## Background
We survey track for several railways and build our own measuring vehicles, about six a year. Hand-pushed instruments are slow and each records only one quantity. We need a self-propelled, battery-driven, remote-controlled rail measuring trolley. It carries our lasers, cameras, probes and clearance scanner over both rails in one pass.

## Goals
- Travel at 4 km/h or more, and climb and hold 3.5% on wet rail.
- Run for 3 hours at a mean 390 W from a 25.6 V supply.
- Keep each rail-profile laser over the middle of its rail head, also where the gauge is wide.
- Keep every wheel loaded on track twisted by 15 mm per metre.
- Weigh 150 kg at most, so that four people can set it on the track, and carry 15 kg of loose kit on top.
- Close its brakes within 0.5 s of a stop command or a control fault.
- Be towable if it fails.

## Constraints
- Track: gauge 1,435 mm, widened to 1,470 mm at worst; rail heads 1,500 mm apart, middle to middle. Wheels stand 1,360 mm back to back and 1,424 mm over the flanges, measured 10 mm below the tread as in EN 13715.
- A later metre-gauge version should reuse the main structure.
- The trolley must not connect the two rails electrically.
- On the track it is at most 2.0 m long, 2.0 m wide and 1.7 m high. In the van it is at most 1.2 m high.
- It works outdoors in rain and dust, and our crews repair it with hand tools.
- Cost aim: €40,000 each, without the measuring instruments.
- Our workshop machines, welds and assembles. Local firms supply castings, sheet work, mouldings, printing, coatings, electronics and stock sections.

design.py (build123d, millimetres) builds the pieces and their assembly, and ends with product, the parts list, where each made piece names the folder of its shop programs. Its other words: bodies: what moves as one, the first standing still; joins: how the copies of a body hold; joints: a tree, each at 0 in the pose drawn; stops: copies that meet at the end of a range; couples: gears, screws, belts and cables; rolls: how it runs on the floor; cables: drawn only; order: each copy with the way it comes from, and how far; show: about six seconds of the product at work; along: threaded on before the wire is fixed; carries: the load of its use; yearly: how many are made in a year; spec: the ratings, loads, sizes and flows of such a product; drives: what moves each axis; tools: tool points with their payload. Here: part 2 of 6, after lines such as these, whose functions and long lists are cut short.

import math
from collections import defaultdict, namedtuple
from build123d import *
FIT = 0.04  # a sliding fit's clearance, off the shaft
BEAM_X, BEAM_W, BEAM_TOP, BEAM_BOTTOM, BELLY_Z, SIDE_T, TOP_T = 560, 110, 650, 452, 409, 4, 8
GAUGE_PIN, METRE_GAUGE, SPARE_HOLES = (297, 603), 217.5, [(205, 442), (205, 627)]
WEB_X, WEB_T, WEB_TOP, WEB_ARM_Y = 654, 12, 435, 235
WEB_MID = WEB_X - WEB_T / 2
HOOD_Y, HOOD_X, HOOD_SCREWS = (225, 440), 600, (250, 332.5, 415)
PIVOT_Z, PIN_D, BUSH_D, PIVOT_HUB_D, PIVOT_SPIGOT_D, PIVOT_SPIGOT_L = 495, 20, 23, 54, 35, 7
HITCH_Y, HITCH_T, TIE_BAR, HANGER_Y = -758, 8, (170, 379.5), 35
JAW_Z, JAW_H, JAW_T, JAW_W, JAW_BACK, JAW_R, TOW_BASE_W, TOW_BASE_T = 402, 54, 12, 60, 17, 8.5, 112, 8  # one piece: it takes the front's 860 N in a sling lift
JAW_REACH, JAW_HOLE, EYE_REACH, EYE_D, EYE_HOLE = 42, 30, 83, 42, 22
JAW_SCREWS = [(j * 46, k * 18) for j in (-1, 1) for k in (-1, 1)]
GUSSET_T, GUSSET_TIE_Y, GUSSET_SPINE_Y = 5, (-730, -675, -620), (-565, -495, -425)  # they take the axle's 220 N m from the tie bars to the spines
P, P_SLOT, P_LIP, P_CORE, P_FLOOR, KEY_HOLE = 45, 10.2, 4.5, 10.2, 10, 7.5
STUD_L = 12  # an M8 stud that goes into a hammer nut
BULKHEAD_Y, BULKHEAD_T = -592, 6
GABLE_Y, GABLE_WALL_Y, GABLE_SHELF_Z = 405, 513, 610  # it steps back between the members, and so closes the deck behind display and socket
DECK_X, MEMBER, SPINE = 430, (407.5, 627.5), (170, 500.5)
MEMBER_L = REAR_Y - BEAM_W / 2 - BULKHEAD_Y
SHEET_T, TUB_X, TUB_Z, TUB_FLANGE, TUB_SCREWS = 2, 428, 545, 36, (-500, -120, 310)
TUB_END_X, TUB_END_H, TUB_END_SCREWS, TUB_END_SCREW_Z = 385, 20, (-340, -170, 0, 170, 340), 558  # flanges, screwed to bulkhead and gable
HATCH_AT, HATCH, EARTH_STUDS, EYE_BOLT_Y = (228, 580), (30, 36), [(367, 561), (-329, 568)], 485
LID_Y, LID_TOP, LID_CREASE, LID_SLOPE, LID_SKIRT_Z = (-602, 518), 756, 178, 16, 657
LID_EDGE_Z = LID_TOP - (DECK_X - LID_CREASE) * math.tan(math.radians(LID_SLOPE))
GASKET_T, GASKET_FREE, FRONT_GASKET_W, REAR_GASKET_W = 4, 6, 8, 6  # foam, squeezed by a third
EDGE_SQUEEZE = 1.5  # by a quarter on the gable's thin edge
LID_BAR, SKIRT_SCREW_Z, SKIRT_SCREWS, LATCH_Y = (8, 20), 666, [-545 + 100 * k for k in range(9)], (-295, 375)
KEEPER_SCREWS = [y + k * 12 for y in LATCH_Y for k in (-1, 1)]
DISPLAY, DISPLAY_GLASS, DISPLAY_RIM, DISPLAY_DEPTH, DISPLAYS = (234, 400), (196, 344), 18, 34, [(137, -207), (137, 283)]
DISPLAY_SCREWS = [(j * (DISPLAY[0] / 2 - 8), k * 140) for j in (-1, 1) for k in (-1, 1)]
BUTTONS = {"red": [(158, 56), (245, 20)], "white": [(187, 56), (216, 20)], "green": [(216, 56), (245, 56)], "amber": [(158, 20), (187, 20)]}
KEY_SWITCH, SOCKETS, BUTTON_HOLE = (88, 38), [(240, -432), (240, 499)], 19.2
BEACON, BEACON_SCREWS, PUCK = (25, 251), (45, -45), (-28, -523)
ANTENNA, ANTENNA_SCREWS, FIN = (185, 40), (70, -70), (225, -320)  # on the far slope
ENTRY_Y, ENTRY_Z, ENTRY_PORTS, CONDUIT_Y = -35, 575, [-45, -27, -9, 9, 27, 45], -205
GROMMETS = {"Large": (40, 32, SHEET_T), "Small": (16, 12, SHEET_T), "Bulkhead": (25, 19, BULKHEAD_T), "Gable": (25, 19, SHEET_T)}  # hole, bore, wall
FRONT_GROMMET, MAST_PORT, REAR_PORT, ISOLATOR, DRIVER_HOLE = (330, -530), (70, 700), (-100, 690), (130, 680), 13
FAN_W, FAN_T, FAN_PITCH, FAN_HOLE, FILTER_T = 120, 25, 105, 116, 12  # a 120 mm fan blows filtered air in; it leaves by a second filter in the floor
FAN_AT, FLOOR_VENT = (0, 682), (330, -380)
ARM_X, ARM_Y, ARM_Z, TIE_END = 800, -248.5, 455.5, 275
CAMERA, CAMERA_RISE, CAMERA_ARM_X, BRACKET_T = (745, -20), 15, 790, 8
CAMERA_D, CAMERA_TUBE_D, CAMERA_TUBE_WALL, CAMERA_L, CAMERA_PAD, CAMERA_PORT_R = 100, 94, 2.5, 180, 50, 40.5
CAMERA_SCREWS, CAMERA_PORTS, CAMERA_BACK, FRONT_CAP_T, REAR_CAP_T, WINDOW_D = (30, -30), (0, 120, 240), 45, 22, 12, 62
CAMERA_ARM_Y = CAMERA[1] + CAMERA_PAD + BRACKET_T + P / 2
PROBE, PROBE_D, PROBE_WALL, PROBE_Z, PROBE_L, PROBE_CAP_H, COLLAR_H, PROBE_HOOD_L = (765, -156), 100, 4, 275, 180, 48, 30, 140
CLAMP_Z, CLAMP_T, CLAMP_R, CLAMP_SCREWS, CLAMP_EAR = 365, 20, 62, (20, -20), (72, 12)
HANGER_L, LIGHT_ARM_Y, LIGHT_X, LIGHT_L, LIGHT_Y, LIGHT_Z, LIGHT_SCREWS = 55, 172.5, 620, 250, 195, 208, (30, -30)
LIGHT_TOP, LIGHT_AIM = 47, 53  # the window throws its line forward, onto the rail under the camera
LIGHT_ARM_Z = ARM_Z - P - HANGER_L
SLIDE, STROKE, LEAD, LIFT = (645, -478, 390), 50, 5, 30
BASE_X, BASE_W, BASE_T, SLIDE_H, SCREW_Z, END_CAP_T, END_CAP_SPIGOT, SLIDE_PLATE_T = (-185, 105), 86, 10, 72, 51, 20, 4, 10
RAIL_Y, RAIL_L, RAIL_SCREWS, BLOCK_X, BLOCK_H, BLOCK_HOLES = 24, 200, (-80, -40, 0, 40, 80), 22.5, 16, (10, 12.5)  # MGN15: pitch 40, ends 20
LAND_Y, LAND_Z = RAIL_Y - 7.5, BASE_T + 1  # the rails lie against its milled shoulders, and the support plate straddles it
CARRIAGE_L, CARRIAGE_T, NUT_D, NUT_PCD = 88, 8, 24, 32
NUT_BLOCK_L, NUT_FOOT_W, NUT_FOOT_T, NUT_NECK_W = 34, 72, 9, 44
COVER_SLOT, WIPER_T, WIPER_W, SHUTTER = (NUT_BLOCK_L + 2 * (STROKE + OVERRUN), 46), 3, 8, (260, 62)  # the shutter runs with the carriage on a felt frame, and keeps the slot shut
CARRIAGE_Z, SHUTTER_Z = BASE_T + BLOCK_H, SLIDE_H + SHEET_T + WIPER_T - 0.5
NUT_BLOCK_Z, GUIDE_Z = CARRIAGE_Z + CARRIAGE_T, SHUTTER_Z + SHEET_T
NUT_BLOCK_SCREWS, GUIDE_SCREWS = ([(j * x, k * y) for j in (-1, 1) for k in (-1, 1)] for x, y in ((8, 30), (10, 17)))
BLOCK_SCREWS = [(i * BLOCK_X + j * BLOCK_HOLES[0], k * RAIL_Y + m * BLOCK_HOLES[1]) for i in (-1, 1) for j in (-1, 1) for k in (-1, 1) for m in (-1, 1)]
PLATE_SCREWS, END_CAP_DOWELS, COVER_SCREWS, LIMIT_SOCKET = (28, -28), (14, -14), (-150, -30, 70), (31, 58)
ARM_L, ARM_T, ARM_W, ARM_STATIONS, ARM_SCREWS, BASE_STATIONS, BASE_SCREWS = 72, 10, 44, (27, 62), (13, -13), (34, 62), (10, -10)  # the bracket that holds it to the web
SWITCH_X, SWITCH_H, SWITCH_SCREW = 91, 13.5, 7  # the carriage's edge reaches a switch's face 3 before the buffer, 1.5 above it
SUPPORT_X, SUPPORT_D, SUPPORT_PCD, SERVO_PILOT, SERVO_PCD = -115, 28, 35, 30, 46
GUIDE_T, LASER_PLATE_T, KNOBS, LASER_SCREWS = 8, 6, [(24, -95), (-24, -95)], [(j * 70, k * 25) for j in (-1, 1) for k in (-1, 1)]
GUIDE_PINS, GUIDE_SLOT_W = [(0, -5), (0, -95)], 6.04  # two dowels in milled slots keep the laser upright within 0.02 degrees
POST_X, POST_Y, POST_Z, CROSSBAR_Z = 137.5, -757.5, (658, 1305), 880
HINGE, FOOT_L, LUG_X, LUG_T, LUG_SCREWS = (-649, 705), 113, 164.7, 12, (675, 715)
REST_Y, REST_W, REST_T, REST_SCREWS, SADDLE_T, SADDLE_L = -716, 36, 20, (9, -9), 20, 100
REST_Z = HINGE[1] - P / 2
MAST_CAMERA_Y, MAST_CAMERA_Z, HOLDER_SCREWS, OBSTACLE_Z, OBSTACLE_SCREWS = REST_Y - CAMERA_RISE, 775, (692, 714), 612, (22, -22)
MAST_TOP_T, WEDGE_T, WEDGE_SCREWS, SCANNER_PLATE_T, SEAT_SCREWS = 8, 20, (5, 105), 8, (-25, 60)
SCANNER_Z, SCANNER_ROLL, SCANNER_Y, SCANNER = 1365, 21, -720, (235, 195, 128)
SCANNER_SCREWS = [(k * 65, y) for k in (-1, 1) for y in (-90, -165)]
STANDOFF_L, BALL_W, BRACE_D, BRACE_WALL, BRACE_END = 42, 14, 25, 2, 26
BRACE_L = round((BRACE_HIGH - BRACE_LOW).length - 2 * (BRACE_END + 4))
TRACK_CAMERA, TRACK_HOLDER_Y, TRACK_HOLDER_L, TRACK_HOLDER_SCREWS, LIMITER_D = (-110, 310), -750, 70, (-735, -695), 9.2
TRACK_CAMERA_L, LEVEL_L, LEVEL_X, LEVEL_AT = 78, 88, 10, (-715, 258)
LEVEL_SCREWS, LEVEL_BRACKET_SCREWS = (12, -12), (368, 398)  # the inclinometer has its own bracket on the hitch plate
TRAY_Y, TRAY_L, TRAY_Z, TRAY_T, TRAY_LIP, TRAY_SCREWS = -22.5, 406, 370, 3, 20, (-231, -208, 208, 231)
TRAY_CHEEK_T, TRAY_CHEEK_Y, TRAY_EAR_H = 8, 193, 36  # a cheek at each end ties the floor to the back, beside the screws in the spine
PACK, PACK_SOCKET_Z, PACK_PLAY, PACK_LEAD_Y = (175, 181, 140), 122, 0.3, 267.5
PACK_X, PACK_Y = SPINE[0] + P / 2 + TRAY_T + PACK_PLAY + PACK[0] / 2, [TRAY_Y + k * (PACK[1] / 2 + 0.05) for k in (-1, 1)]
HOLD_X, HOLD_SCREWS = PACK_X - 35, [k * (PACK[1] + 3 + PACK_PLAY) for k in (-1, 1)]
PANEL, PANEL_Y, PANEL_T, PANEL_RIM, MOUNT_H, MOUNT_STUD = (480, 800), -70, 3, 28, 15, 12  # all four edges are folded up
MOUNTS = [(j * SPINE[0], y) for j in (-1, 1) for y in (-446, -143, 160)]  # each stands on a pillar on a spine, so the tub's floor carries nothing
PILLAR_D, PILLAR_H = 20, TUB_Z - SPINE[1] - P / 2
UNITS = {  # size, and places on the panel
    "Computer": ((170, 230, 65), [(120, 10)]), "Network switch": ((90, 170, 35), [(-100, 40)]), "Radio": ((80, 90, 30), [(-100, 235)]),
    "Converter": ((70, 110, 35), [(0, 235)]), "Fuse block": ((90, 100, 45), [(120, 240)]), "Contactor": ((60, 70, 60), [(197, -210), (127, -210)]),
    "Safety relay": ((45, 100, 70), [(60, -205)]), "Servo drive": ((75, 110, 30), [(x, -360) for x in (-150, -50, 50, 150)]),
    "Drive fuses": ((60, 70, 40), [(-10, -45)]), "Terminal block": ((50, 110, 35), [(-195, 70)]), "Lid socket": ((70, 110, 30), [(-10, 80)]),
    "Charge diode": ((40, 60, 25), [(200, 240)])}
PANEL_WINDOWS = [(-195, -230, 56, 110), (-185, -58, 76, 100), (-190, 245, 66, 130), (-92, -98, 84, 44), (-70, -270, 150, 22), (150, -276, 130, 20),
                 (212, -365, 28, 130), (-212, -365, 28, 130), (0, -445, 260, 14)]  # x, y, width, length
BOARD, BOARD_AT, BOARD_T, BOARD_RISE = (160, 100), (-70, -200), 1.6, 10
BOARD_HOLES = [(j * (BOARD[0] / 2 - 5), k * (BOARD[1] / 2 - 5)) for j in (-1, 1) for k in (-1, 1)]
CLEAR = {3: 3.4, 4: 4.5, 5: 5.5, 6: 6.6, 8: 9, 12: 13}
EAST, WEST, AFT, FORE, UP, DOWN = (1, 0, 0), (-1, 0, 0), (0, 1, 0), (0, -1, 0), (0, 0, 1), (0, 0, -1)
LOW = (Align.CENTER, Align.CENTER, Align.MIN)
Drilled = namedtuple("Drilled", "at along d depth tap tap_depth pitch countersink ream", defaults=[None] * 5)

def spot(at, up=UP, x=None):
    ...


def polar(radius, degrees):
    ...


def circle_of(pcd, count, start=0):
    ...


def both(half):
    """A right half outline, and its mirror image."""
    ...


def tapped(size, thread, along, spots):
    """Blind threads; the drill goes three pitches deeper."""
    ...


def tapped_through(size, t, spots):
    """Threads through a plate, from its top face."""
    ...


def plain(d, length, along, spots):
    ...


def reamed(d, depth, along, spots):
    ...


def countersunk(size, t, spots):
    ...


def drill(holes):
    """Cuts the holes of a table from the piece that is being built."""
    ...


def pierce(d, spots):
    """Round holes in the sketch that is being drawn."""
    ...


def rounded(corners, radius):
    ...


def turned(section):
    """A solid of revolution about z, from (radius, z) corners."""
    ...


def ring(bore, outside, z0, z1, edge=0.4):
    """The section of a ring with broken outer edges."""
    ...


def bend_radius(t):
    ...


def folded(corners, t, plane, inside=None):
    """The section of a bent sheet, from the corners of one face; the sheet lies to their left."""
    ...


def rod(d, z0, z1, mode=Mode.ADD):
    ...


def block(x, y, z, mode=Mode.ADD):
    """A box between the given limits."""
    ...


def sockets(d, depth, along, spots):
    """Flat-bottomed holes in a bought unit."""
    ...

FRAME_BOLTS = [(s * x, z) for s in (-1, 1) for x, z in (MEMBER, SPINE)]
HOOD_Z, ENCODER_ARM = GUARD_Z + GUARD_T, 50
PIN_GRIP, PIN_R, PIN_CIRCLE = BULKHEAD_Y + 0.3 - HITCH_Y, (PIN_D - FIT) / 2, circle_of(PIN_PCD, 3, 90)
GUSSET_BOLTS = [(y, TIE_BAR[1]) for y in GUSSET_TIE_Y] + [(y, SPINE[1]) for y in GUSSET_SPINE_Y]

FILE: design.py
def make_gusset():
    front, rear, tie, spine = GUSSET_TIE_Y[0] - 15, GUSSET_SPINE_Y[-1] + 15, TIE_BAR[1], SPINE[1]
    with BuildPart() as gusset:
        with BuildSketch():
            add(rounded([(front, tie - 15), (front, tie + 20), (-625, tie + 20), (-585, spine + 15), (rear, spine + 15), (rear, spine - 15), (-600, tie - 15)], 6))
            add(rounded([(-590, 410), (-567, 475), (-488, 475)], 6), mode=Mode.SUBTRACT)
            pierce(CLEAR[8], GUSSET_BOLTS)
        extrude(amount=GUSSET_T)
    return gusset.part


def pin_seat(t):
    """A reamed hole for the pivot pin, with its lead-in on the front face."""
    return [Drilled((0, PIVOT_Z, t), DOWN, PIN_D - 0.5, t + 4, countersink=PIN_D + 1, ream=PIN_D)]


TIE_BOLTS = [(s * TIE_BAR[0], TIE_BAR[1]) for s in (-1, 1)]
JAW_BOLTS = [(x, JAW_Z + v) for x, v in JAW_SCREWS]
LEVEL_BOLTS = [(LEVEL_X + BRACKET_T / 2, z) for z in LEVEL_BRACKET_SCREWS]
HITCH_HOLES = (tapped_through(6, HITCH_T, [(x, PIVOT_Z + z) for x, z in PIN_CIRCLE]) + pin_seat(HITCH_T) + tapped_through(8, HITCH_T, JAW_BOLTS)
               + countersunk(5, HITCH_T, LEVEL_BOLTS))


def make_hitch_plate():
    with BuildPart() as plate:
        with BuildSketch():
            add(rounded(both([(TIE_BAR[0] + 23, TIE_BAR[1] - P / 2), (TIE_BAR[0] + 23, 417), (30, PIVOT_Z + 35)]), 5))
            pierce(CLEAR[12], TIE_BOLTS)
        extrude(amount=HITCH_T)
        drill(HITCH_HOLES)
    return plate.part


JAW_HOLES = plain(CLEAR[8], TOW_BASE_T, FORE, [(x, TOW_BASE_T, JAW_H / 2 + v) for x, v in JAW_SCREWS])
TOW_HOLES = [(JAW_HOLE, (0, JAW_REACH)), (EYE_HOLE, (0, EYE_REACH))]


def jaw_outline(with_eye):
    """Seen from above; y runs forward from the hitch plate."""
    with BuildSketch() as outline:
        Polygon(*both([(TOW_BASE_W / 2, 0), (TOW_BASE_W / 2, TOW_BASE_T), (JAW_W / 2, TOW_BASE_T), (JAW_W / 2, JAW_REACH)]), align=None)
        with Locations((0, JAW_REACH)):
            Circle(JAW_W / 2)
        if with_eye:
            with Locations((0, EYE_REACH)):
                Circle(EYE_D / 2)
            fillet([v for v in outline.vertices() if JAW_REACH + 1 < v.Y < EYE_REACH - 1], JAW_R)
        fillet([v for v in outline.vertices() if v.Y < JAW_BACK and abs(v.X) < JAW_W / 2 + 1], JAW_R)
    return outline.sketch


def jaw_gap():
    """The mouth, seen from the side; it runs out past the eye."""
    with BuildSketch(Plane.YZ) as gap, Locations((JAW_BACK, JAW_H / 2)):
        RectangleRounded(EYE_REACH + EYE_D / 2, JAW_H - 2 * JAW_T, JAW_R, align=(Align.MIN, Align.CENTER))
    return gap.sketch


def make_tow_jaw():
    with BuildPart() as jaw:
        extrude(jaw_outline(False), JAW_H, dir=UP)
        extrude(jaw_outline(True), JAW_T, dir=UP)
        extrude(jaw_gap(), JAW_W / 2, both=True, mode=Mode.SUBTRACT)
        for d, at in TOW_HOLES:
            sockets(d, JAW_H if d == JAW_HOLE else JAW_T, UP, [(*at, 0)])
        drill(JAW_HOLES)
    return jaw.part


# ---------------------------------------------------------------- profiles

def profile_section():
    half_slot = [(P_SLOT / 2, P / 2 + 1), (P_SLOT / 2, P / 2 - P_LIP), (6.8, P / 2 - P_LIP), (6.8, 21), (12.8, 21), (12.8, 14.3), (8.5, P_FLOOR)]
    with BuildSketch() as section:
        RectangleRounded(P, P, 3)
        with PolarLocations(0, 4):
            Polygon(*both(half_slot[::-1]), align=None, mode=Mode.SUBTRACT)
        with GridLocations(35.4, 35.4, 2, 2):
            RectangleRounded(6.8, 6.8, 1.4, mode=Mode.SUBTRACT)
        with PolarLocations(9.5, 4, 45):
            Circle(2.2, mode=Mode.SUBTRACT)
        Circle(P_CORE / 2, mode=Mode.SUBTRACT)
    return section.sketch


CORE_D, CORE_THREAD, CORE_SCREW_L = 12, 24, 25
Bar = namedtuple("Bar", "length ends holes")  # tapped ends, and cross holes as (diameter, z, way in); a key reaches a butt joint's screw through KEY_HOLE
TIE_Y = ARM_Y + P / 2
BARS = {
    "Long member": Bar(MEMBER_L, (0, 1), []),
    "Tie bar": Bar(BULKHEAD_Y - BULKHEAD_T - HITCH_Y - HITCH_T, (0, 1), [(KEY_HOLE, HANGER_Y, AFT)]),
    "Cross arm": Bar(2 * ARM_X, (), [(d, ARM_X + s * x, way) for s in (-1, 1) for d, x, way in ((CLEAR[6], SPINE[0], AFT), (KEY_HOLE, WEB_MID, EAST), (KEY_HOLE, WEB_MID - METRE_GAUGE, EAST))]),
    "Sensor tie": Bar(TIE_END - TIE_Y, (0,), [(KEY_HOLE, CAMERA_ARM_Y - TIE_Y, EAST), (KEY_HOLE, LIGHT_ARM_Y - TIE_Y, AFT), (CLEAR[6], HOOD_SCREWS[0] - TIE_Y, AFT)]),
    "Camera arm": Bar(CAMERA_ARM_X - WEB_MID - P / 2, (0,), []),
    "Hanger": Bar(HANGER_L, (0, 1), []),
    "Light arm": Bar(LIGHT_L, (0, 1), [(KEY_HOLE, WEB_MID - LIGHT_X, AFT)]),
    "Mast post": Bar(POST_Z[1] - POST_Z[0], (1,), [(KEY_HOLE, HINGE[1] - POST_Z[0], AFT)]),
    "Mast foot": Bar(FOOT_L, (0,), [(8.1, HINGE[0] - POST_Y - P / 2, EAST)]),
    "Crossbar": Bar(2 * POST_X - P, (), [])}


def cross_holes(bar):
    return [h for d, z, way in bar.holes for h in plain(d, P, way, [(-way[0] * P / 2, -way[1] * P / 2, z)])]


def make_profile(name):
    bar = BARS[name]
    with BuildPart() as profile:
        extrude(profile_section(), bar.length, dir=UP)
        for end in bar.ends:
            rod(CORE_D, end * (bar.length - CORE_THREAD), end * (bar.length - CORE_THREAD) + CORE_THREAD, Mode.SUBTRACT)
        if bar.holes:
            drill(cross_holes(bar))
    return profile.part


def make_long_member():
    return make_profile("Long member")


def make_tie_bar():
    return make_profile("Tie bar")


def make_cross_arm():
    return make_profile("Cross arm")


def make_sensor_tie():
    return make_profile("Sensor tie")


def make_camera_arm():
    return make_profile("Camera arm")


def make_hanger():
    return make_profile("Hanger")


def make_light_arm():
    return make_profile("Light arm")


def make_mast_post():
    return make_profile("Mast post")


def make_mast_foot():
    return make_profile("Mast foot")


def make_crossbar():
    return make_profile("Crossbar")


# ---------------------------------------------------------------- deck


def roof(drop, edge=DECK_X - 4):
    """The right half of a line that runs drop below the lid's outer face."""
    fall, lean = math.tan(math.radians(LID_SLOPE)), math.tan(math.radians(LID_SLOPE / 2))
    crease = LID_CREASE - drop * lean
    return [(edge, LID_TOP - drop - (edge - crease) * fall), (crease, LID_TOP - drop)]


ROOF = [(DECK_X - 4, BEAM_TOP + 1), *roof(SHEET_T + GASKET_T)]
LUG_BOLTS = [(s * (LUG_X + LUG_T / 2), z) for s in (-1, 1) for z in LUG_SCREWS]


TUB_BOLTS = [(x, TUB_END_SCREW_Z) for x in TUB_END_SCREWS]
BULKHEAD_HOLES = tapped_through(6, BULKHEAD_T, TUB_BOLTS) + pin_seat(BULKHEAD_T)


def make_bulkhead():
    edge = TIE_BAR[0] + P / 2 - 0.5  # the gussets pass it
    with BuildPart() as plate:
        with BuildSketch():
            add(rounded(both([(edge, TIE_BAR[1] - P / 2), (edge, SPINE[1] + 25), (290, TUB_Z), (DECK_X - 4, TUB_Z)] + ROOF[1:]), 5))
            add(rounded(both([(135, 380), (135, 460)]), 10), mode=Mode.SUBTRACT)
            with Locations((0, SPINE[1] + 3)), GridLocations(180, 0, 2, 1):
                RectangleRounded(90, 52, 10, mode=Mode.SUBTRACT)
            pierce(CLEAR[12], FRAME_BOLTS + TIE_BOLTS)
            pierce(CLEAR[6], LUG_BOLTS)
            pierce(GROMMETS["Bulkhead"][0], [(s * MAST_PORT[0], MAST_PORT[1]) for s in (-1, 1)])
        extrude(amount=BULKHEAD_T)
        drill(BULKHEAD_HOLES)
    return plate.part


BRACKET_HOLE = 18  # from the corner of an angle bracket
GABLE_BOLTS = [(s * (MEMBER[0] - P / 2 - BRACKET_HOLE), MEMBER[1]) for s in (-1, 1)]


def end_gasket(width):
    """It is bonded under the lid, and drawn free: into the plate that it lies on."""
    edge = DECK_X - 8
    with BuildPart() as gasket:
        with BuildSketch():
            Polygon(*both([(edge, TUB_Z), *roof(SHEET_T, edge)]), align=None)
            Polygon(*both([(edge, TUB_Z), *roof(SHEET_T + GASKET_FREE, edge)]), align=None, mode=Mode.SUBTRACT)
        extrude(amount=width)
    return gasket.part


def make_front_gasket():
    return end_gasket(FRONT_GASKET_W)


def make_rear_gasket():
    return end_gasket(REAR_GASKET_W)


def fan_screws(at):
    return [(at[0] + j * FAN_PITCH / 2, at[1] + k * FAN_PITCH / 2) for j in (-1, 1) for k in (-1, 1)]


GABLE_BACK = GABLE_WALL_Y + SHEET_T


def make_gable():
    inner, under, y = MEMBER[0] - P / 2 - 0.5, MEMBER[1] - P / 2 - 1, GABLE_Y + SHEET_T
    tongue = [(inner, MEMBER[1] - 4.5), (MEMBER[0] - P_FLOOR - 0.5, MEMBER[1] - 4.5), (MEMBER[0] - P_FLOOR - 0.5, MEMBER[1] + 4.5), (inner, MEMBER[1] + 4.5)]  # it stops the member's slot
    with BuildPart() as gable:
        extrude(folded([(y, TUB_Z), (y, GABLE_SHELF_Z), (GABLE_BACK, GABLE_SHELF_Z), (GABLE_BACK, LID_TOP)], SHEET_T, Plane.YZ), TUB_X, both=True)
        with BuildSketch(Plane.XZ):
            add(rounded(both([(TUB_X, TUB_Z), (TUB_X, under), (inner, under), *tongue, (inner, BEAM_TOP + 1), ROOF[0], *roof(SHEET_T + GASKET_FREE - EDGE_SQUEEZE)]), 1.5))
            pierce(GROMMETS["Gable"][0], [REAR_PORT])
            pierce(22.3, [ISOLATOR])
            pierce(FAN_HOLE, [FAN_AT])
            pierce(CLEAR[4], fan_screws(FAN_AT))
            pierce(CLEAR[6], GABLE_BOLTS + TUB_BOLTS)
        extrude(amount=-GABLE_BACK - 1, mode=Mode.INTERSECT)
    return gable.part


FLOOR_GROMMETS = [(s * FRONT_GROMMET[0], FRONT_GROMMET[1]) for s in (-1, 1)]
PACK_GROMMETS = [(s * PACK_X, TRAY_Y + k * PACK_LEAD_Y) for s in (-1, 1) for k in (-1, 1)]
ENTRY_SLOT, ENTRY_SCREWS = (106, 20), (61, -61)
DRIVER_HOLES = [(s * MEMBER[0], y, TUB_Z) for s in (-1, 1) for y in TUB_SCREWS]


def make_tub():
    top, lip = MEMBER[1] - P / 2, TUB_Z + TUB_END_H
    ends = ([(BULKHEAD_Y, lip), (BULKHEAD_Y, TUB_Z), (BULKHEAD_Y + 10, TUB_Z)], [(GABLE_Y - 10, TUB_Z), (GABLE_Y, TUB_Z), (GABLE_Y, lip)])
    with BuildPart() as tub:
        half = [(TUB_X, TUB_Z), (TUB_X, top), (TUB_X - TUB_FLANGE, top)]
        extrude(folded([(-x, z) for x, z in half[::-1]] + half, SHEET_T, Plane.XZ.offset(-BULKHEAD_Y)), GABLE_Y - BULKHEAD_Y, dir=AFT)
        for end in ends:
            block((-TUB_END_X - 2, TUB_END_X + 2), (end[1][0] - 6, end[1][0] + 6), (TUB_Z, lip), Mode.SUBTRACT)  # bend reliefs
            extrude(folded(end, SHEET_T, Plane.YZ), TUB_END_X, both=True)
        sockets(CLEAR[6], GABLE_Y - BULKHEAD_Y, AFT, [(x, BULKHEAD_Y, z) for x, z in TUB_BOLTS])
        sockets(CLEAR[6], SHEET_T, DOWN, [(x, y, top) for x, y, _ in DRIVER_HOLES])
        sockets(DRIVER_HOLE, SHEET_T, UP, DRIVER_HOLES)
        sockets(CLEAR[6], SHEET_T, UP, [(*at, TUB_Z) for at in MOUNTS])
        sockets(GROMMETS["Large"][0], SHEET_T, UP, [(*at, TUB_Z) for at in FLOOR_GROMMETS])
        sockets(GROMMETS["Small"][0], SHEET_T, UP, [(*at, TUB_Z) for at in PACK_GROMMETS])
        sockets(FAN_HOLE, SHEET_T, UP, [(*FLOOR_VENT, TUB_Z)])
        sockets(CLEAR[4], SHEET_T, UP, [(*at, TUB_Z) for at in fan_screws(FLOOR_VENT)])
        with BuildSketch(Plane.YZ):
            with Locations((ENTRY_Y, ENTRY_Z)):
                SlotOverall(*ENTRY_SLOT)
            with Locations(*[(ENTRY_Y + v, ENTRY_Z) for v in ENTRY_SCREWS]):
                Circle(CLEAR[4] / 2)
            with Locations((CONDUIT_Y, ENTRY_Z)):
                Circle(25.3 / 2)
        extrude(amount=TUB_X, both=True, mode=Mode.SUBTRACT)
        with BuildSketch(Plane.YZ):
            with Locations(HATCH_AT):
                RectangleRounded(HATCH[0] - 6, HATCH[1] - 6, 2)
            with Locations(*EARTH_STUDS):
                Circle(CLEAR[6] / 2)
        extrude(amount=-TUB_X, mode=Mode.SUBTRACT)
    return tub.part


def slope(s):
    """The lid's sloping face: x runs up the slope from its edge, z stands out of it."""
    run, rise = polar(1, LID_SLOPE)
    return spot((s * DECK_X, 0, LID_EDGE_Z), (s * rise, 0, run), (-s * run, 0, rise))


def make_lid():
    with BuildPart() as lid:
        extrude(folded(both([(DECK_X, LID_SKIRT_Z), (DECK_X, LID_EDGE_Z), (LID_CREASE, LID_TOP)]), SHEET_T, Plane.XZ.offset(-LID_Y[0])), LID_Y[1] - LID_Y[0], dir=AFT)
        for s in (-1, 1):
            sockets(CLEAR[4], SHEET_T, (-s, 0, 0), [(s * DECK_X, y, SKIRT_SCREW_Z) for y in SKIRT_SCREWS + KEEPER_SCREWS])
        with BuildSketch(Plane(slope(-1))):
            with Locations(*DISPLAYS):
                RectangleRounded(DISPLAY[0] - 2 * DISPLAY_RIM + 1, DISPLAY[1] - 2 * DISPLAY_RIM + 1, 3)
                with Locations(*DISPLAY_SCREWS):
                    Circle(CLEAR[4] / 2)
            with Locations(KEY_SWITCH, *SOCKETS, *sum(BUTTONS.values(), [])):
                Circle(BUTTON_HOLE / 2)
        with BuildSketch(Plane(slope(1))):
            with Locations(*[(ANTENNA[0], v - ANTENNA[1]) for v in ANTENNA_SCREWS]):
                Circle(CLEAR[4] / 2)
            with Locations((ANTENNA[0], -ANTENNA[1]), (FIN[0], -FIN[1])):
                Circle(BUTTON_HOLE / 2)
        extrude(amount=-SHEET_T, mode=Mode.SUBTRACT)
        sockets(CLEAR[4], SHEET_T, DOWN, [(BEACON[0] + u, BEACON[1], LID_TOP) for u in BEACON_SCREWS])
        sockets(16, SHEET_T, DOWN, [(*BEACON, LID_TOP)])
    return lid.part


LID_BAR_Y = (BULKHEAD_Y + 0.3, GABLE_WALL_Y - 0.3)
LID_BAR_HOLES = [Drilled((LID_BAR[0] / 2, SKIRT_SCREW_Z - BEAM_TOP - GASKET_T - LID_BAR[1] / 2, y), WEST, 3.3, LID_BAR[0] + 4, 4, LID_BAR[0] + 3) for y in SKIRT_SCREWS + KEEPER_SCREWS]


def make_lid_bar():
    with BuildPart() as bar:
        with BuildSketch(Plane.XY.offset(LID_BAR_Y[0])):
            Rectangle(*LID_BAR)
        extrude(amount=LID_BAR_Y[1] - LID_BAR_Y[0])
        drill(LID_BAR_HOLES)
    return bar.part


def make_lid_gasket():
    with BuildPart() as gasket:
        Box(LID_BAR[0] - 1, LID_BAR_Y[1] - LID_BAR_Y[0], GASKET_FREE, align=LOW)
    return gasket.part


UNIT_FOOT = 8  # from a unit's end to its screw
UNIT_SCREWS = [(x, y + k * (size[1] / 2 + UNIT_FOOT)) for size, spots in UNITS.values() for x, y in spots for k in (-1, 1)]
BOARD_POSTS = [(BOARD_AT[0] + u, BOARD_AT[1] + v) for u, v in BOARD_HOLES]
CLINCH_HOLE = 5.4
PANEL_HOLES = plain(CLINCH_HOLE, PANEL_T, DOWN, [(*at, PANEL_T) for at in UNIT_SCREWS]) + tapped_through(3, PANEL_T, BOARD_POSTS)


def make_electronics_panel():
    (x, y), corner = (size / 2 for size in PANEL), 3 * PANEL_T  # the corners stay open, and relieve the bends
    with BuildPart() as panel:
        for half, other, plane in ((x, y, Plane.XZ), (y, x, Plane.YZ)):
            channel = folded([(-half, PANEL_RIM), (-half, 0), (half, 0), (half, PANEL_RIM)], PANEL_T, plane)
            extrude(channel.moved(Pos(0, PANEL_Y)), other - corner, both=True)
        with BuildSketch():
            for (w, length, _), spots in UNITS.values():
                with Locations(*spots):
                    RectangleRounded(w - 20, length - 20, 5)
            for *at, w, length in PANEL_WINDOWS:
                with Locations(tuple(at)):
                    RectangleRounded(w, length, 6)
            with Locations(BOARD_AT):
                RectangleRounded(BOARD[0] - 35, BOARD[1] - 20, 5)
            with Locations(*MOUNTS):
                Circle(CLEAR[6] / 2)
        extrude(amount=PANEL_T, mode=Mode.SUBTRACT)
        drill(PANEL_HOLES)
    return panel.part


STUD_SECTION = [(0, -STUD_L), (3.2, -STUD_L), (4, 0.8 - STUD_L), (4, -2.5), (3.1, -2.5), (3.1, 0)]
PILLAR_SECTION = [*STUD_SECTION, (PILLAR_D / 2, 0), (PILLAR_D / 2, PILLAR_H - 1), (PILLAR_D / 2 - 1, PILLAR_H), (0, PILLAR_H)]
PILLAR_THREAD, PILLAR_TOMMY_HOLE = tapped(6, 12, DOWN, [(0, 0, PILLAR_H)]), [Drilled((PILLAR_D / 2, 0, PILLAR_H / 2), WEST, 4, 4.5)]


def make_mount_pillar():
    with BuildPart() as pillar:
        add(turned(PILLAR_SECTION))
        drill(PILLAR_THREAD + PILLAR_TOMMY_HOLE)
    return pillar.part


def make_control_board():
    with BuildPart() as board:
        with BuildSketch():
            Rectangle(*BOARD)
            pierce(3.2, BOARD_HOLES)
        extrude(amount=BOARD_T)
    return board.part


TRAY_BACK, TRAY_FRONT = SPINE[0] + P / 2 + TRAY_T, PACK_X + PACK[0] / 2 + PACK_PLAY  # its inner faces
TRAY_FLOOR_SCREWS, TRAY_BACK_SCREWS = (TRAY_BACK + 15, TRAY_FRONT - 22), (TRAY_Z + 40, SPINE[1])  # into the cheeks; the upper head lies in the spine's slot
TRAY_CHEEK_HOLES = (tapped(5, 11, AFT, [(x, TRAY_Z, TRAY_CHEEK_T / 2) for x in TRAY_FLOOR_SCREWS])
                    + tapped(5, 15, EAST, [(TRAY_BACK, z, TRAY_CHEEK_T / 2) for z in TRAY_BACK_SCREWS]))


def make_battery_tray():
    back, lip, floor, cheeks = TRAY_BACK - TRAY_T, TRAY_FRONT + TRAY_T, TRAY_Z - TRAY_T, (-TRAY_CHEEK_Y, TRAY_CHEEK_Y)
    with BuildPart() as tray:
        extrude(folded([(back, SPINE[1] + TRAY_EAR_H / 2), (back, floor), (lip, floor), (lip, floor + TRAY_LIP)], TRAY_T, Plane.XZ), TRAY_L / 2, both=True)
        with BuildSketch(Plane.YZ.offset(back)), Locations((0, SPINE[1])):
            RectangleRounded(2 * TRAY_SCREWS[-1] + 24, TRAY_EAR_H, 6)  # its ears pass over the cross arm
        extrude(amount=TRAY_T)
        sockets(CLEAR[8], TRAY_T, EAST, [(back, y, SPINE[1]) for y in TRAY_SCREWS])
        sockets(CLEAR[5], TRAY_T, EAST, [(back, y, z) for y in cheeks for z in TRAY_BACK_SCREWS])
        sockets(CLEAR[5], TRAY_T, UP, [(x, y, floor) for y in cheeks for x in TRAY_FLOOR_SCREWS])
        sockets(CLEAR[6], TRAY_T, UP, [(HOLD_X, y, floor) for y in HOLD_SCREWS])
        with BuildSketch(Plane.XY.offset(floor)), Locations(*[(PACK_X, y - TRAY_Y) for y in PACK_Y]):
            RectangleRounded(140, 140, 20)
        extrude(amount=TRAY_T, mode=Mode.SUBTRACT)
        with BuildSketch(Plane.YZ.offset(back)), Locations(*[(y - TRAY_Y, TRAY_Z + PACK[2] / 2) for y in PACK_Y]):
            SlotOverall(120, 55)
        extrude(amount=TRAY_T, mode=Mode.SUBTRACT)
    return tray.part


def make_tray_cheek():  # its corners clear the tray's bends, and its slope the pack's plug
    top, nose, clear = SPINE[1] + 10, TRAY_Z + 16, bend_radius(TRAY_T) + 1
    with BuildPart() as cheek:
        with BuildSketch():
            add(rounded([(TRAY_BACK, TRAY_Z + clear), (TRAY_BACK + clear, TRAY_Z), (TRAY_FRONT - clear, TRAY_Z), (TRAY_FRONT - clear, nose), (TRAY_FRONT - 35, nose + 4),
                         (TRAY_BACK + 22, top), (TRAY_BACK, top)], 2))
            add(rounded([(TRAY_BACK + 23, TRAY_Z + 10), (TRAY_BACK + 138, TRAY_Z + 10), (TRAY_BACK + 23, TRAY_Z + 122)], 6), mode=Mode.SUBTRACT)
        extrude(amount=TRAY_CHEEK_T)
        drill(TRAY_CHEEK_HOLES)
    return cheek.part


HOLD_BAR = (20, 10)
HOLD_BAR_HOLES = tapped_through(6, HOLD_BAR[1], [(0, y) for y in HOLD_SCREWS])


def make_hold_down_bar():
    with BuildPart() as bar:
        Box(HOLD_BAR[0], TRAY_L, HOLD_BAR[1], align=LOW)
        drill(HOLD_BAR_HOLES)
    return bar.part


# ---------------------------------------------------------------- centring slide

SUPPORT_MID, SERVO_MID = SUPPORT_X + SLIDE_PLATE_T / 2, BASE_X[0] + SLIDE_PLATE_T / 2
ARM_X0 = WEB_X - WEB_T - SLIDE[0]  # the web's inner face
BASE_BOLTS = [(ARM_X0 - u, v) for u in BASE_STATIONS for v in BASE_SCREWS]

RAIL_BOLTS, SWITCH_BOLTS = [(x, k * RAIL_Y) for x in RAIL_SCREWS for k in (-1, 1)], [(k * SWITCH_X + SWITCH_SCREW, 0) for k in (-1, 1)]
BASE_CLEAR = [(x, v) for x in (SUPPORT_MID, SERVO_MID) for v in PLATE_SCREWS]
BASE_HOLES = (tapped_through(3, BASE_T, RAIL_BOLTS) + tapped_through(3, LAND_Z, SWITCH_BOLTS) + tapped_through(6, LAND_Z, BASE_BOLTS)
              + plain(CLEAR[5], BASE_T, DOWN, [(*at, BASE_T) for at in BASE_CLEAR])
              + tapped(5, 14, WEST, [(BASE_X[1], v, BASE_T / 2) for v in PLATE_SCREWS]) + reamed(4, 6, WEST, [(BASE_X[1], v, BASE_T / 2) for v in END_CAP_DOWELS])
              + [h for k in (-1, 1) for h in tapped(4, 9, (0, -k, 0), [(x, k * BASE_W / 2, BASE_T / 2) for x in COVER_SCREWS])])


def make_slide_base():
    with BuildPart() as base:
        block(BASE_X, (-BASE_W / 2, BASE_W / 2), (0, BASE_T))
        block((BASE_X[0] + SLIDE_PLATE_T, BASE_X[1]), (-LAND_Y, LAND_Y), (BASE_T, LAND_Z))
        drill(BASE_HOLES)
    return base.part


SLIDE_BRACKET_HOLES = (plain(CLEAR[6], ARM_T, WEST, [(0, -u, v) for u in ARM_STATIONS for v in ARM_SCREWS]) + reamed(6, ARM_T + 3, WEST, [(0, -u, 0) for u in ARM_STATIONS])
                       + plain(CLEAR[6], ARM_T, FORE, [(-u, 0, v) for u in BASE_STATIONS for v in BASE_SCREWS]))


def make_slide_bracket():  # both outer faces are milled in one setting
    with BuildPart() as bracket:
        with BuildSketch() as outline:
            Polygon((0, 0), (-ARM_L, 0), (-ARM_L, -ARM_T), (-ARM_T, -ARM_T), (-ARM_T, -ARM_L), (0, -ARM_L), align=None)
            fillet(outline.vertices().sort_by_distance((-ARM_T, -ARM_T, 0))[0], 8.5)
        extrude(amount=ARM_W / 2, both=True)
        drill(SLIDE_BRACKET_HOLES)
    return bracket.part


def slide_section(floor, grow=0):
    """The room under the cover, from floor up."""
    with BuildSketch() as section:
        Polygon(*both([(BASE_W / 2 + grow, floor), (BASE_W / 2 + grow, SLIDE_H + grow)]), align=None)
        fillet(section.vertices().group_by(Axis.Y)[-1], SHEET_T + grow)
    return section.sketch


BUFFER_Z, FLOAT_SEAT = CARRIAGE_Z + CARRIAGE_T / 2, (22, 11)  # bearing 608
END_CAP_POCKETS, END_CAP_POCKET_DEPTH, POCKET_R = [[(k * 15, 15), (k * 38, 15), (k * 38, 66), (k * 15, 66)] for k in (-1, 1)], 16, 6.5
OIL_HOLES, END_CAP_PAD = [(k * 27, 57) for k in (-1, 1)], (26, 1.5)  # a screw shuts each oil hole
END_CAP_HOLES = (tapped(4, 8, DOWN, [(0, BUFFER_Z, END_CAP_T)]) + plain(CLEAR[5], END_CAP_T, DOWN, [(v, BASE_T / 2, END_CAP_T) for v in PLATE_SCREWS])
                 + reamed(4, 7, DOWN, [(v, BASE_T / 2, END_CAP_T) for v in END_CAP_DOWELS])
                 + [Drilled((*at, 0), UP, 3.3, 8, 4, 7) for at in OIL_HOLES])


def end_cap_outline():
    """It has a pad on its upper edge, and one on the lower, which is the upper on the other side."""
    with BuildSketch() as outline:
        add(slide_section(0, SHEET_T))
        with Locations((0, SLIDE_H / 2)):
            Rectangle(BASE_W + 2 * SHEET_T + 2 * END_CAP_PAD[1], END_CAP_PAD[0])
        offset(amount=POCKET_R)
        offset(amount=-POCKET_R)  # the inside corners keep the cutter's round
    return outline.sketch


def make_slide_end_cap():
    with BuildPart() as cap:
        extrude(end_cap_outline(), END_CAP_T - END_CAP_SPIGOT, dir=UP)
        extrude(slide_section(0), END_CAP_T, dir=UP)
        sockets(*FLOAT_SEAT, DOWN, [(0, SCREW_Z, END_CAP_T)])
        with BuildSketch(Plane.XY.offset(END_CAP_T)):
            for pocket in END_CAP_POCKETS:
                add(rounded(pocket, POCKET_R))
        extrude(amount=-END_CAP_POCKET_DEPTH, mode=Mode.SUBTRACT)
        drill(END_CAP_HOLES)
    return cap.part


PLATE_FOOT_HOLES = tapped(5, 11, AFT, [(v, BASE_T, SLIDE_PLATE_T / 2) for v in PLATE_SCREWS])
SUPPORT_CIRCLE = [(u, SCREW_Z + v) for u, v in circle_of(SUPPORT_PCD, 4, 45)]
SERVO_CIRCLE = [(u, SCREW_Z + v) for u, v in circle_of(SERVO_PCD, 2, 45)]
SUPPORT_PLATE_HOLES = tapped_through(3, SLIDE_PLATE_T, SUPPORT_CIRCLE) + tapped_through(4, SLIDE_PLATE_T, [(0, BUFFER_Z)]) + PLATE_FOOT_HOLES
SERVO_PLATE_HOLES = tapped_through(4, SLIDE_PLATE_T, SERVO_CIRCLE) + PLATE_FOOT_HOLES + [Drilled((*LIMIT_SOCKET, 0), UP, 14.5, SLIDE_PLATE_T + 6, 16, SLIDE_PLATE_T + 4, 1.5)]


def slide_plate(bore, holes, notched):
    """Its foot and its bore are milled in one setting."""
    with BuildPart() as plate:
        with BuildSketch():
            add(slide_section(BASE_T))
            pierce(bore, [(0, SCREW_Z)])
            if notched:
                with Locations((0, BASE_T)):
                    RectangleRounded(2 * LAND_Y + FIT, 20, 4.5, mode=Mode.SUBTRACT)  # it fits the land, and passes the switches' leads
        extrude(amount=SLIDE_PLATE_T)
        drill(holes)
    return plate.part


def make_support_plate():
    return slide_plate(SUPPORT_D, SUPPORT_PLATE_HOLES, True)


def make_servo_plate():
    return slide_plate(SERVO_PILOT, SERVO_PLATE_HOLES, False)


def make_slide_cover():
    half, top = BASE_W / 2 + SHEET_T, SLIDE_H + SHEET_T
    with BuildPart() as cover:
        extrude(folded(both([(half, 0), (half, top)]), SHEET_T, Plane.YZ.offset(BASE_X[0])), BASE_X[1] + END_CAP_SPIGOT - 0.2 - BASE_X[0], dir=EAST)
        with BuildSketch(Plane.XY.offset(SLIDE_H)):
            RectangleRounded(*COVER_SLOT, 1)
        extrude(amount=SHEET_T, mode=Mode.SUBTRACT)
        sockets(CLEAR[4], 2 * half, AFT, [(x, -half, BASE_T / 2) for x in COVER_SCREWS])
    return cover.part


def make_wiper():  # drawn free, 0.5 into the shutter
    with BuildPart() as wiper:
        with BuildSketch():
            RectangleRounded(COVER_SLOT[0] + 2 * WIPER_W, COVER_SLOT[1] + 2 * WIPER_W, WIPER_W)
            RectangleRounded(*COVER_SLOT, 1, mode=Mode.SUBTRACT)
        extrude(amount=WIPER_T)
    return wiper.part


def make_shutter():
    with BuildPart() as shutter:
        with BuildSketch():
            RectangleRounded(*SHUTTER, 5)
            pierce(CLEAR[5], GUIDE_SCREWS)
        extrude(amount=SHEET_T)
    return shutter.part


CARRIAGE_HOLES = countersunk(3, CARRIAGE_T, BLOCK_SCREWS) + tapped_through(5, CARRIAGE_T, NUT_BLOCK_SCREWS)


def make_carriage_plate():  # faced on both sides
    with BuildPart() as plate:
        with BuildSketch():
            RectangleRounded(CARRIAGE_L, BASE_W - 2, 2)
        extrude(amount=CARRIAGE_T)
        drill(CARRIAGE_HOLES)
    return plate.part


NUT_AXIS, NUT_BLOCK_H = SCREW_Z - NUT_BLOCK_Z, SHUTTER_Z - NUT_BLOCK_Z
NUT_CIRCLE = circle_of(NUT_PCD, 4, 45)
NUT_THREADS = tapped(4, 12, WEST, [(NUT_BLOCK_L / 2, u, NUT_AXIS + v) for u, v in NUT_CIRCLE])
NUT_BLOCK_HOLES = plain(CLEAR[5], NUT_FOOT_T, DOWN, [(*at, NUT_FOOT_T) for at in NUT_BLOCK_SCREWS]) + tapped(5, 11, DOWN, [(*at, NUT_BLOCK_H) for at in GUIDE_SCREWS])


def make_nut_block():  # it is bored from its milled foot
    with BuildPart() as nut_block:
        Box(NUT_BLOCK_L, NUT_FOOT_W, NUT_FOOT_T, align=LOW)
        Box(NUT_BLOCK_L, NUT_NECK_W, NUT_BLOCK_H, align=LOW)
        sockets(NUT_D, NUT_BLOCK_L, WEST, [(NUT_BLOCK_L / 2, 0, NUT_AXIS)])
        drill(NUT_THREADS + NUT_BLOCK_HOLES)
    return nut_block.part


GUIDE_HOLES = countersunk(5, GUIDE_T, GUIDE_SCREWS) + tapped_through(6, GUIDE_T, KNOBS) + reamed(6, GUIDE_T + 3, DOWN, [(*at, GUIDE_T) for at in GUIDE_PINS])


def make_height_guide():
    with BuildPart() as guide:
        with BuildSketch():
            add(rounded(both([(36, KNOBS[0][1] - 15), (36, KNOBS[0][1] + 15), (24, -35), (24, 32)]), 5))
        extrude(amount=GUIDE_T)
        drill(GUIDE_HOLES)
    return guide.part


def guide_slot(at):
    with BuildSketch() as slot, Locations(at):
        SlotCenterToCenter(2 * LIFT + 2, GUIDE_SLOT_W, rotation=90)
    return slot.sketch


def make_laser_plate():
    with BuildPart() as plate:
        with BuildSketch():
            add(rounded(both([(38, KNOBS[0][1] - LIFT - 12), (38, -62), (82, -36), (82, 36)]), 5))
            with Locations(*KNOBS):
                SlotOverall(2 * LIFT + 6, CLEAR[6], rotation=90, mode=Mode.SUBTRACT)
            for at in GUIDE_PINS:
                add(guide_slot(at), mode=Mode.SUBTRACT)
            with GridLocations(92, 0, 2, 1):
                RectangleRounded(32, 48, 8, mode=Mode.SUBTRACT)
            pierce(CLEAR[5], LASER_SCREWS)
        extrude(amount=LASER_PLATE_T)
    return plate.part


# ---------------------------------------------------------------- cameras, probes and lights

PORT_CIRCLE = [polar(CAMERA_PORT_R, a + 180) for a in CAMERA_PORTS]  # clear of the pad, which faces +x
PAD_W, PAD_T, WINDOW_Z, WINDOW_T = 30, 12, 12, 3
CAMERA_THREADS = [(CAMERA_PAD, 0, z + k * CAMERA_RISE) for z in CAMERA_SCREWS for k in (-1, 1)]


def make_camera_tube():
    """The fluted body of a bought, sealed camera enclosure."""
    with BuildPart() as tube:
        with BuildSketch():
            Circle(CAMERA_TUBE_D / 2)
            with PolarLocations(CAMERA_TUBE_D / 2, 11, 45, 297):
                Rectangle(1.6, 2, mode=Mode.SUBTRACT)
            Circle(CAMERA_TUBE_D / 2 - CAMERA_TUBE_WALL, mode=Mode.SUBTRACT)
            with Locations((CAMERA_PAD - PAD_T / 2, 0)):
                Rectangle(PAD_T, PAD_W)
        extrude(amount=CAMERA_L / 2, both=True)
        sockets(5, 9, WEST, CAMERA_THREADS)
    return tube.part


def cap_screw_heads(z):
    """The heads of an enclosure's own screws, sunk in the cap that is being built."""
    sockets(8, 0.6, DOWN, [(*at, z) for at in PORT_CIRCLE])
    with BuildSketch(Plane.XY.offset(z)) as keys, Locations(*PORT_CIRCLE):
        RegularPolygon(1.25, 6, major_radius=False)
    extrude(keys.sketch, -2.5, mode=Mode.SUBTRACT)


def make_camera_front_cap():
    rim, window = CAMERA_D / 2, WINDOW_D / 2
    with BuildPart() as cap:
        add(turned([(window - 4, 0), (rim - 0.5, 0), (rim, 0.5), (rim, FRONT_CAP_T - 4), (rim - 4, FRONT_CAP_T),
                    (window + 2, FRONT_CAP_T), (window, FRONT_CAP_T - 2), (window, WINDOW_Z), (window - 4, WINDOW_Z)]))
        cap_screw_heads(FRONT_CAP_T)
    return cap.part


def make_camera_rear_cap():
    rim = CAMERA_D / 2
    with BuildPart() as cap:
        add(turned([(8, 0), (rim - 0.5, 0), (rim, 0.5), (rim, REAR_CAP_T - 2), (rim - 2, REAR_CAP_T), (8, REAR_CAP_T)]))
        cap_screw_heads(REAR_CAP_T)
    return cap.part


CAMERA_SLOT_SCREWS = (28, -28)


def make_camera_bracket():
    with BuildPart() as bracket:
        with BuildSketch():
            add(rounded(both([(14, -42), (42, -16), (42, 16), (14, 42)]), 4))
            pierce(CLEAR[8], [(u, 0) for u in CAMERA_SLOT_SCREWS])
            pierce(6, [(0, v) for v in CAMERA_SCREWS])
        extrude(amount=BRACKET_T)
    return bracket.part


PROBE_BORE, PROBE_SPIGOT_L, PROBE_SCREW_Z = PROBE_D - 2 * PROBE_WALL, 16, 8
PROBE_SPIGOT = PROBE_BORE / 2 - 0.15
PROBE_SCREWS = [(*polar(1, a), 0) for a in (30, 150, 270)]
PROBE_TUBE_HOLES = [Drilled((u * PROBE_D / 2, v * PROBE_D / 2, PROBE_L - PROBE_SCREW_Z), (-u, -v, 0), CLEAR[4], PROBE_WALL + 3) for u, v, _ in PROBE_SCREWS]
PROBE_CAP_SECTION = [(0, 14), (31, 14), (36, 8), (36, -PROBE_SPIGOT_L), (PROBE_SPIGOT - 1, -PROBE_SPIGOT_L), (PROBE_SPIGOT, 1 - PROBE_SPIGOT_L), (PROBE_SPIGOT, 0), (PROBE_D / 2 + 1, 0),
                     (PROBE_D / 2 + 1, 10), (PROBE_D / 2 - 1, 12), (43, 12), (30, PROBE_CAP_H - 4), (26, PROBE_CAP_H), (0, PROBE_CAP_H)]
PROBE_CAP_HOLES = [Drilled((u * PROBE_SPIGOT, v * PROBE_SPIGOT, -PROBE_SCREW_Z), (-u, -v, 0), 3.3, 14, 4, 13) for u, v, _ in PROBE_SCREWS]
CONDUIT_HOLE = [Drilled((0, 0, PROBE_CAP_H), DOWN, 23.5, PROBE_CAP_H - 6, 25, PROBE_CAP_H - 10, 1.5)]
COLLAR_SECTION = [(32, -COLLAR_H - 12), (PROBE_SPIGOT - 1, -COLLAR_H - 12), (PROBE_SPIGOT, -COLLAR_H - 11), (PROBE_SPIGOT, -COLLAR_H), (PROBE_D / 2, -COLLAR_H), (PROBE_D / 2, -8),
                  (PROBE_SPIGOT, -8), (PROBE_SPIGOT, PROBE_SPIGOT_L - 1), (PROBE_SPIGOT - 1, PROBE_SPIGOT_L), (40, PROBE_SPIGOT_L), (40, -COLLAR_H - 6), (32, -COLLAR_H - 6)]
PROBE_HOOD_SECTION = [(PROBE_BORE / 2, 0), (PROBE_BORE / 2, -58), (PROBE_BORE / 2 - 3.5, -110), (PROBE_BORE / 2 - 3.5, -PROBE_HOOD_L), (PROBE_D / 2 - 5, -PROBE_HOOD_L),
                      (PROBE_D / 2 - 3, -72), (PROBE_D / 2 - 1.5, -66), (PROBE_D / 2 - 1.5, 0)]


def make_probe_tube():
    with BuildPart() as tube:
        rod(PROBE_D, 0, PROBE_L)
        rod(PROBE_BORE, 0, PROBE_L, Mode.SUBTRACT)
        drill(PROBE_TUBE_HOLES)
    return tube.part


def make_probe_cap():
    with BuildPart() as cap:
        add(turned(PROBE_CAP_SECTION))
        drill(CONDUIT_HOLE + PROBE_CAP_HOLES)
    return cap.part


def make_probe_collar():
    return turned(COLLAR_SECTION)


def make_probe_hood():
    return turned(PROBE_HOOD_SECTION)


CLAMP_SLIT = 3
CLAMP_HOLES = (tapped(6, 10, AFT, [(u, -CLAMP_R, CLAMP_T / 2) for u in CLAMP_SCREWS])
               + [Drilled((-CLAMP_EAR[0], CLAMP_EAR[1], CLAMP_T / 2), FORE, 5, 2 * CLAMP_EAR[1] + 4, 6, 2 * CLAMP_EAR[1] + 3),
                  Drilled((-CLAMP_EAR[0], CLAMP_EAR[1], CLAMP_T / 2), FORE, CLEAR[6], CLAMP_EAR[1] - 1)])


def make_probe_clamp():
    with BuildPart() as clamp:
        with BuildSketch():
            Circle(CLAMP_R - 5)
            Polygon(*both([(32, -CLAMP_R), (36, -40)]), align=None)
            with Locations((-CLAMP_EAR[0] + 6, 0)):
                RectangleRounded(32, 2 * CLAMP_EAR[1], 3)
            Circle(PROBE_D / 2 + 0.05, mode=Mode.SUBTRACT)
            Rectangle(PROBE_D, CLAMP_SLIT, align=(Align.MAX, Align.CENTER), mode=Mode.SUBTRACT)
        extrude(amount=CLAMP_T)
        drill(CLAMP_HOLES)
    return clamp.part


def make_probe_bracket():
    with BuildPart() as bracket:
        with BuildSketch():
            add(rounded(both([(34, CLAMP_Z - ARM_Z - 12), (34, 18)]), 4))
            pierce(CLEAR[8], [(u, 0) for u in CLAMP_SCREWS])
            pierce(CLEAR[6], [(u, CLAMP_Z - ARM_Z) for u in CLAMP_SCREWS])
        extrude(amount=BRACKET_T)
    return bracket.part


LIGHT_BRACKET_T = 5


def make_light_bracket():
    with BuildPart() as bracket:
        with BuildSketch():
            add(rounded([(LIGHT_ARM_Y - 21, LIGHT_ARM_Z + 21), (LIGHT_ARM_Y - 21, LIGHT_ARM_Z - 30), (LIGHT_Y - 22, LIGHT_Z + 50), (LIGHT_Y - 22, LIGHT_Z - 48),
                         (LIGHT_Y + 22, LIGHT_Z - 48), (LIGHT_Y + 22, LIGHT_Z + 50), (LIGHT_ARM_Y + 21, LIGHT_ARM_Z - 30), (LIGHT_ARM_Y + 21, LIGHT_ARM_Z + 21)], 5))
            pierce(CLEAR[12], [(LIGHT_ARM_Y, LIGHT_ARM_Z)])
            pierce(CLEAR[6], [(LIGHT_Y, LIGHT_Z + LIGHT_TOP + BRACKET_HOLE)])
            pierce(CLEAR[5], [(LIGHT_Y, LIGHT_Z + v) for v in LIGHT_SCREWS])
        extrude(amount=LIGHT_BRACKET_T)
    return bracket.part


TIE_SPACER_SECTION = ring(CLEAR[6], 30, 0, ARM_Z - P / 2 - HOOD_Z, 0.5)


def make_tie_spacer():
    return turned(TIE_SPACER_SECTION)


# ---------------------------------------------------------------- mast

LUG_Y = BULKHEAD_Y - BULKHEAD_T
REST_BOLTS = [(REST_Y + v, REST_Z - REST_T / 2) for v in REST_SCREWS]
LUG_HOLES = tapped(6, 16, WEST, [(LUG_Y, z, LUG_T / 2) for z in LUG_SCREWS]) + reamed(8, LUG_T + 3, DOWN, [(*HINGE, LUG_T)]) + plain(CLEAR[6], LUG_T, DOWN, [(*at, LUG_T) for at in REST_BOLTS])


def make_mast_lug():
    with BuildPart() as lug:
        with BuildSketch():
            add(rounded([(LUG_Y, REST_Z - REST_T), (LUG_Y, HINGE[1] + 23), (HINGE[0] - 20, HINGE[1] + 23), (REST_Y - 22, REST_Z + 4), (REST_Y - 22, REST_Z - REST_T)], 3))
        extrude(amount=LUG_T)
        drill(LUG_HOLES)
    return lug.part


REST_HOLES = ([h for k in (-1, 1) for h in tapped(6, 16, (-k, 0, 0), [(k * LUG_X, v, REST_T / 2) for v in REST_SCREWS])]
              + plain(CLEAR[5], REST_T, DOWN, [(0, v, REST_T) for v in REST_SCREWS]))


def make_mast_rest():
    with BuildPart() as rest:
        Box(2 * LUG_X, REST_W, REST_T, align=LOW)
        drill(REST_HOLES)
    return rest.part


SADDLE_H = MAST_CAMERA_Z - CAMERA_PAD - REST_Z
SADDLE_HOLES = (plain(CLEAR[5], SADDLE_H, AFT, [(u, 0, SADDLE_T / 2) for u in CAMERA_SCREWS]) + tapped(5, 13, AFT, [(u, 0, SADDLE_T / 2) for u in REST_SCREWS])
                + tapped(4, 9, EAST, [(-SADDLE_L / 2, z - REST_Z, SADDLE_T / 2) for z in HOLDER_SCREWS]))


def make_camera_saddle():
    with BuildPart() as saddle:
        with BuildSketch():
            add(rounded(both([(SADDLE_L / 2, 0), (SADDLE_L / 2, SADDLE_H)]), 2))
        extrude(amount=SADDLE_T)
        drill(SADDLE_HOLES)
    return saddle.part


HOLDER_T = 5


def make_sensor_holder():
    with BuildPart() as holder:
        with BuildSketch():
            add(rounded(both([(34, OBSTACLE_Z - 14), (34, OBSTACLE_Z + 55), (13, HOLDER_SCREWS[0]), (13, HOLDER_SCREWS[1] + 9)]), 4))
            pierce(CLEAR[4], [(0, z) for z in HOLDER_SCREWS] + [(u, OBSTACLE_Z) for u in OBSTACLE_SCREWS])
        extrude(amount=HOLDER_T)
    return holder.part


def make_mast_top():
    with BuildPart() as top:
        with BuildSketch():
            RectangleRounded(2 * POST_X + P + 10, P + 10, 3)
            pierce(CLEAR[12], [(s * POST_X, 0) for s in (-1, 1)])
            pierce(CLEAR[6], [(x, 0) for x in WEDGE_SCREWS])
        extrude(amount=MAST_TOP_T)
    return top.part


WEDGE_Z = POST_Z[1] + MAST_TOP_T
ROLL_COS, ROLL_SIN = polar(1, SCANNER_ROLL)


def under_scanner(u):
    """The x and height above the mast's top of a point u along the scanner plate's underside."""
    return u * ROLL_COS + SCANNER_PLATE_T * ROLL_SIN, SCANNER_Z - WEDGE_Z + u * ROLL_SIN - SCANNER_PLATE_T * ROLL_COS


WEDGE_HOLES = (tapped(6, 14, AFT, [(x, 0, WEDGE_T / 2) for x in WEDGE_SCREWS])
               + tapped(6, 15, (ROLL_SIN, -ROLL_COS, 0), [(*under_scanner(u), WEDGE_T / 2) for u in SEAT_SCREWS]))


def make_scanner_wedge():
    with BuildPart() as wedge:
        with BuildSketch():
            add(rounded([(under_scanner(-85)[0], 0), (122, 0), (122, 35), under_scanner(90), under_scanner(-85)], 2))
        extrude(amount=WEDGE_T)
        drill(WEDGE_HOLES)
    return wedge.part


SEAT_Y = POST_Y - SCANNER_Y
SCANNER_PLATE_HOLES = countersunk(6, SCANNER_PLATE_T, [(u, SEAT_Y) for u in SEAT_SCREWS])


def make_scanner_plate():
    with BuildPart() as plate:
        with BuildSketch():
            add(rounded(both([(84, -SCANNER[1]), (100, -105), (100, -10)]), 8))
            with Locations((0, -125)):
                RectangleRounded(90, 90, 15, mode=Mode.SUBTRACT)
            pierce(CLEAR[6], SCANNER_SCREWS)
        extrude(amount=SCANNER_PLATE_T)
        drill(SCANNER_PLATE_HOLES)
    return plate.part


STANDOFF_SECTION = [*STUD_SECTION, (12, 0), (12, 18), (7, 30), (7, STANDOFF_L), (0, STANDOFF_L)]
STANDOFF_THREAD, TOMMY_HOLE = tapped(10, 19, DOWN, [(0, 0, STANDOFF_L)]), plain(5, 24, WEST, [(12, 0, 8)])


def make_brace_standoff():
    with BuildPart() as standoff:
        add(turned(STANDOFF_SECTION))
        drill(STANDOFF_THREAD + TOMMY_HOLE)
    return standoff.part


def make_brace_tube():
    with BuildPart() as tube:
        rod(BRACE_D, 0, BRACE_L)
        rod(BRACE_D - 2 * BRACE_WALL, 0, BRACE_L, Mode.SUBTRACT)
    return tube.part


PLUG_R, PLUG_L = BRACE_D / 2 - BRACE_WALL - 0.1, 26
PLUG_SECTION = [(0, -PLUG_L), (PLUG_R - 1, -PLUG_L), (PLUG_R, 1 - PLUG_L), (PLUG_R, 0), (BRACE_D / 2, 0), (BRACE_D / 2, 3), (BRACE_D / 2 - 1, 4), (0, 4)]
PLUG_THREAD = [Drilled((0, 0, 4), DOWN, 8.5, PLUG_L + 9, 10, PLUG_L + 8)]


def make_brace_plug():
    with BuildPart() as plug:
        add(turned(PLUG_SECTION))
        drill(PLUG_THREAD)
    return plug.part


# ---------------------------------------------------------------- small sensors' mounts

HOLDER_TOP = TIE_BAR[1] - P / 2 - TRACK_CAMERA[1]
HOLDER_BOLT_X, SHELF = -TIE_BAR[0] - TRACK_CAMERA[0], (34, 110, 0)


def make_track_camera_holder():
    """Drawn about the camera's axis, z rearward from the front face; x points to the near side."""
    with BuildPart() as holder:
        with BuildSketch():
            Circle(35)
            add(rounded([(0, HOLDER_TOP - 8), (0, 0), (42, 0), (42, HOLDER_TOP - 8), (82, HOLDER_TOP - 8), (82, HOLDER_TOP), (0, HOLDER_TOP)], 2))
            add(rounded(both([(30, -72), (30, 0)]), 10))
            with Locations((0, -53)), GridLocations(18, 0, 3, 1):
                RectangleRounded(14, 28, 4, mode=Mode.SUBTRACT)  # leaves two ribs
            add(rounded([(-SHELF[1], SHELF[2] - 8), (0, SHELF[2] - 8), (0, SHELF[2]), (-SHELF[1], SHELF[2])], 2))
            Circle(25.2, mode=Mode.SUBTRACT)
        extrude(amount=TRACK_HOLDER_L)
        sockets(LIMITER_D, 8, FORE, [(-HOLDER_BOLT_X, HOLDER_TOP, y - TRACK_HOLDER_Y) for y in TRACK_HOLDER_SCREWS])
        sockets(CLEAR[4], 8, FORE, [(-u, SHELF[2], 15) for u in (52, 96)])
    return holder.part
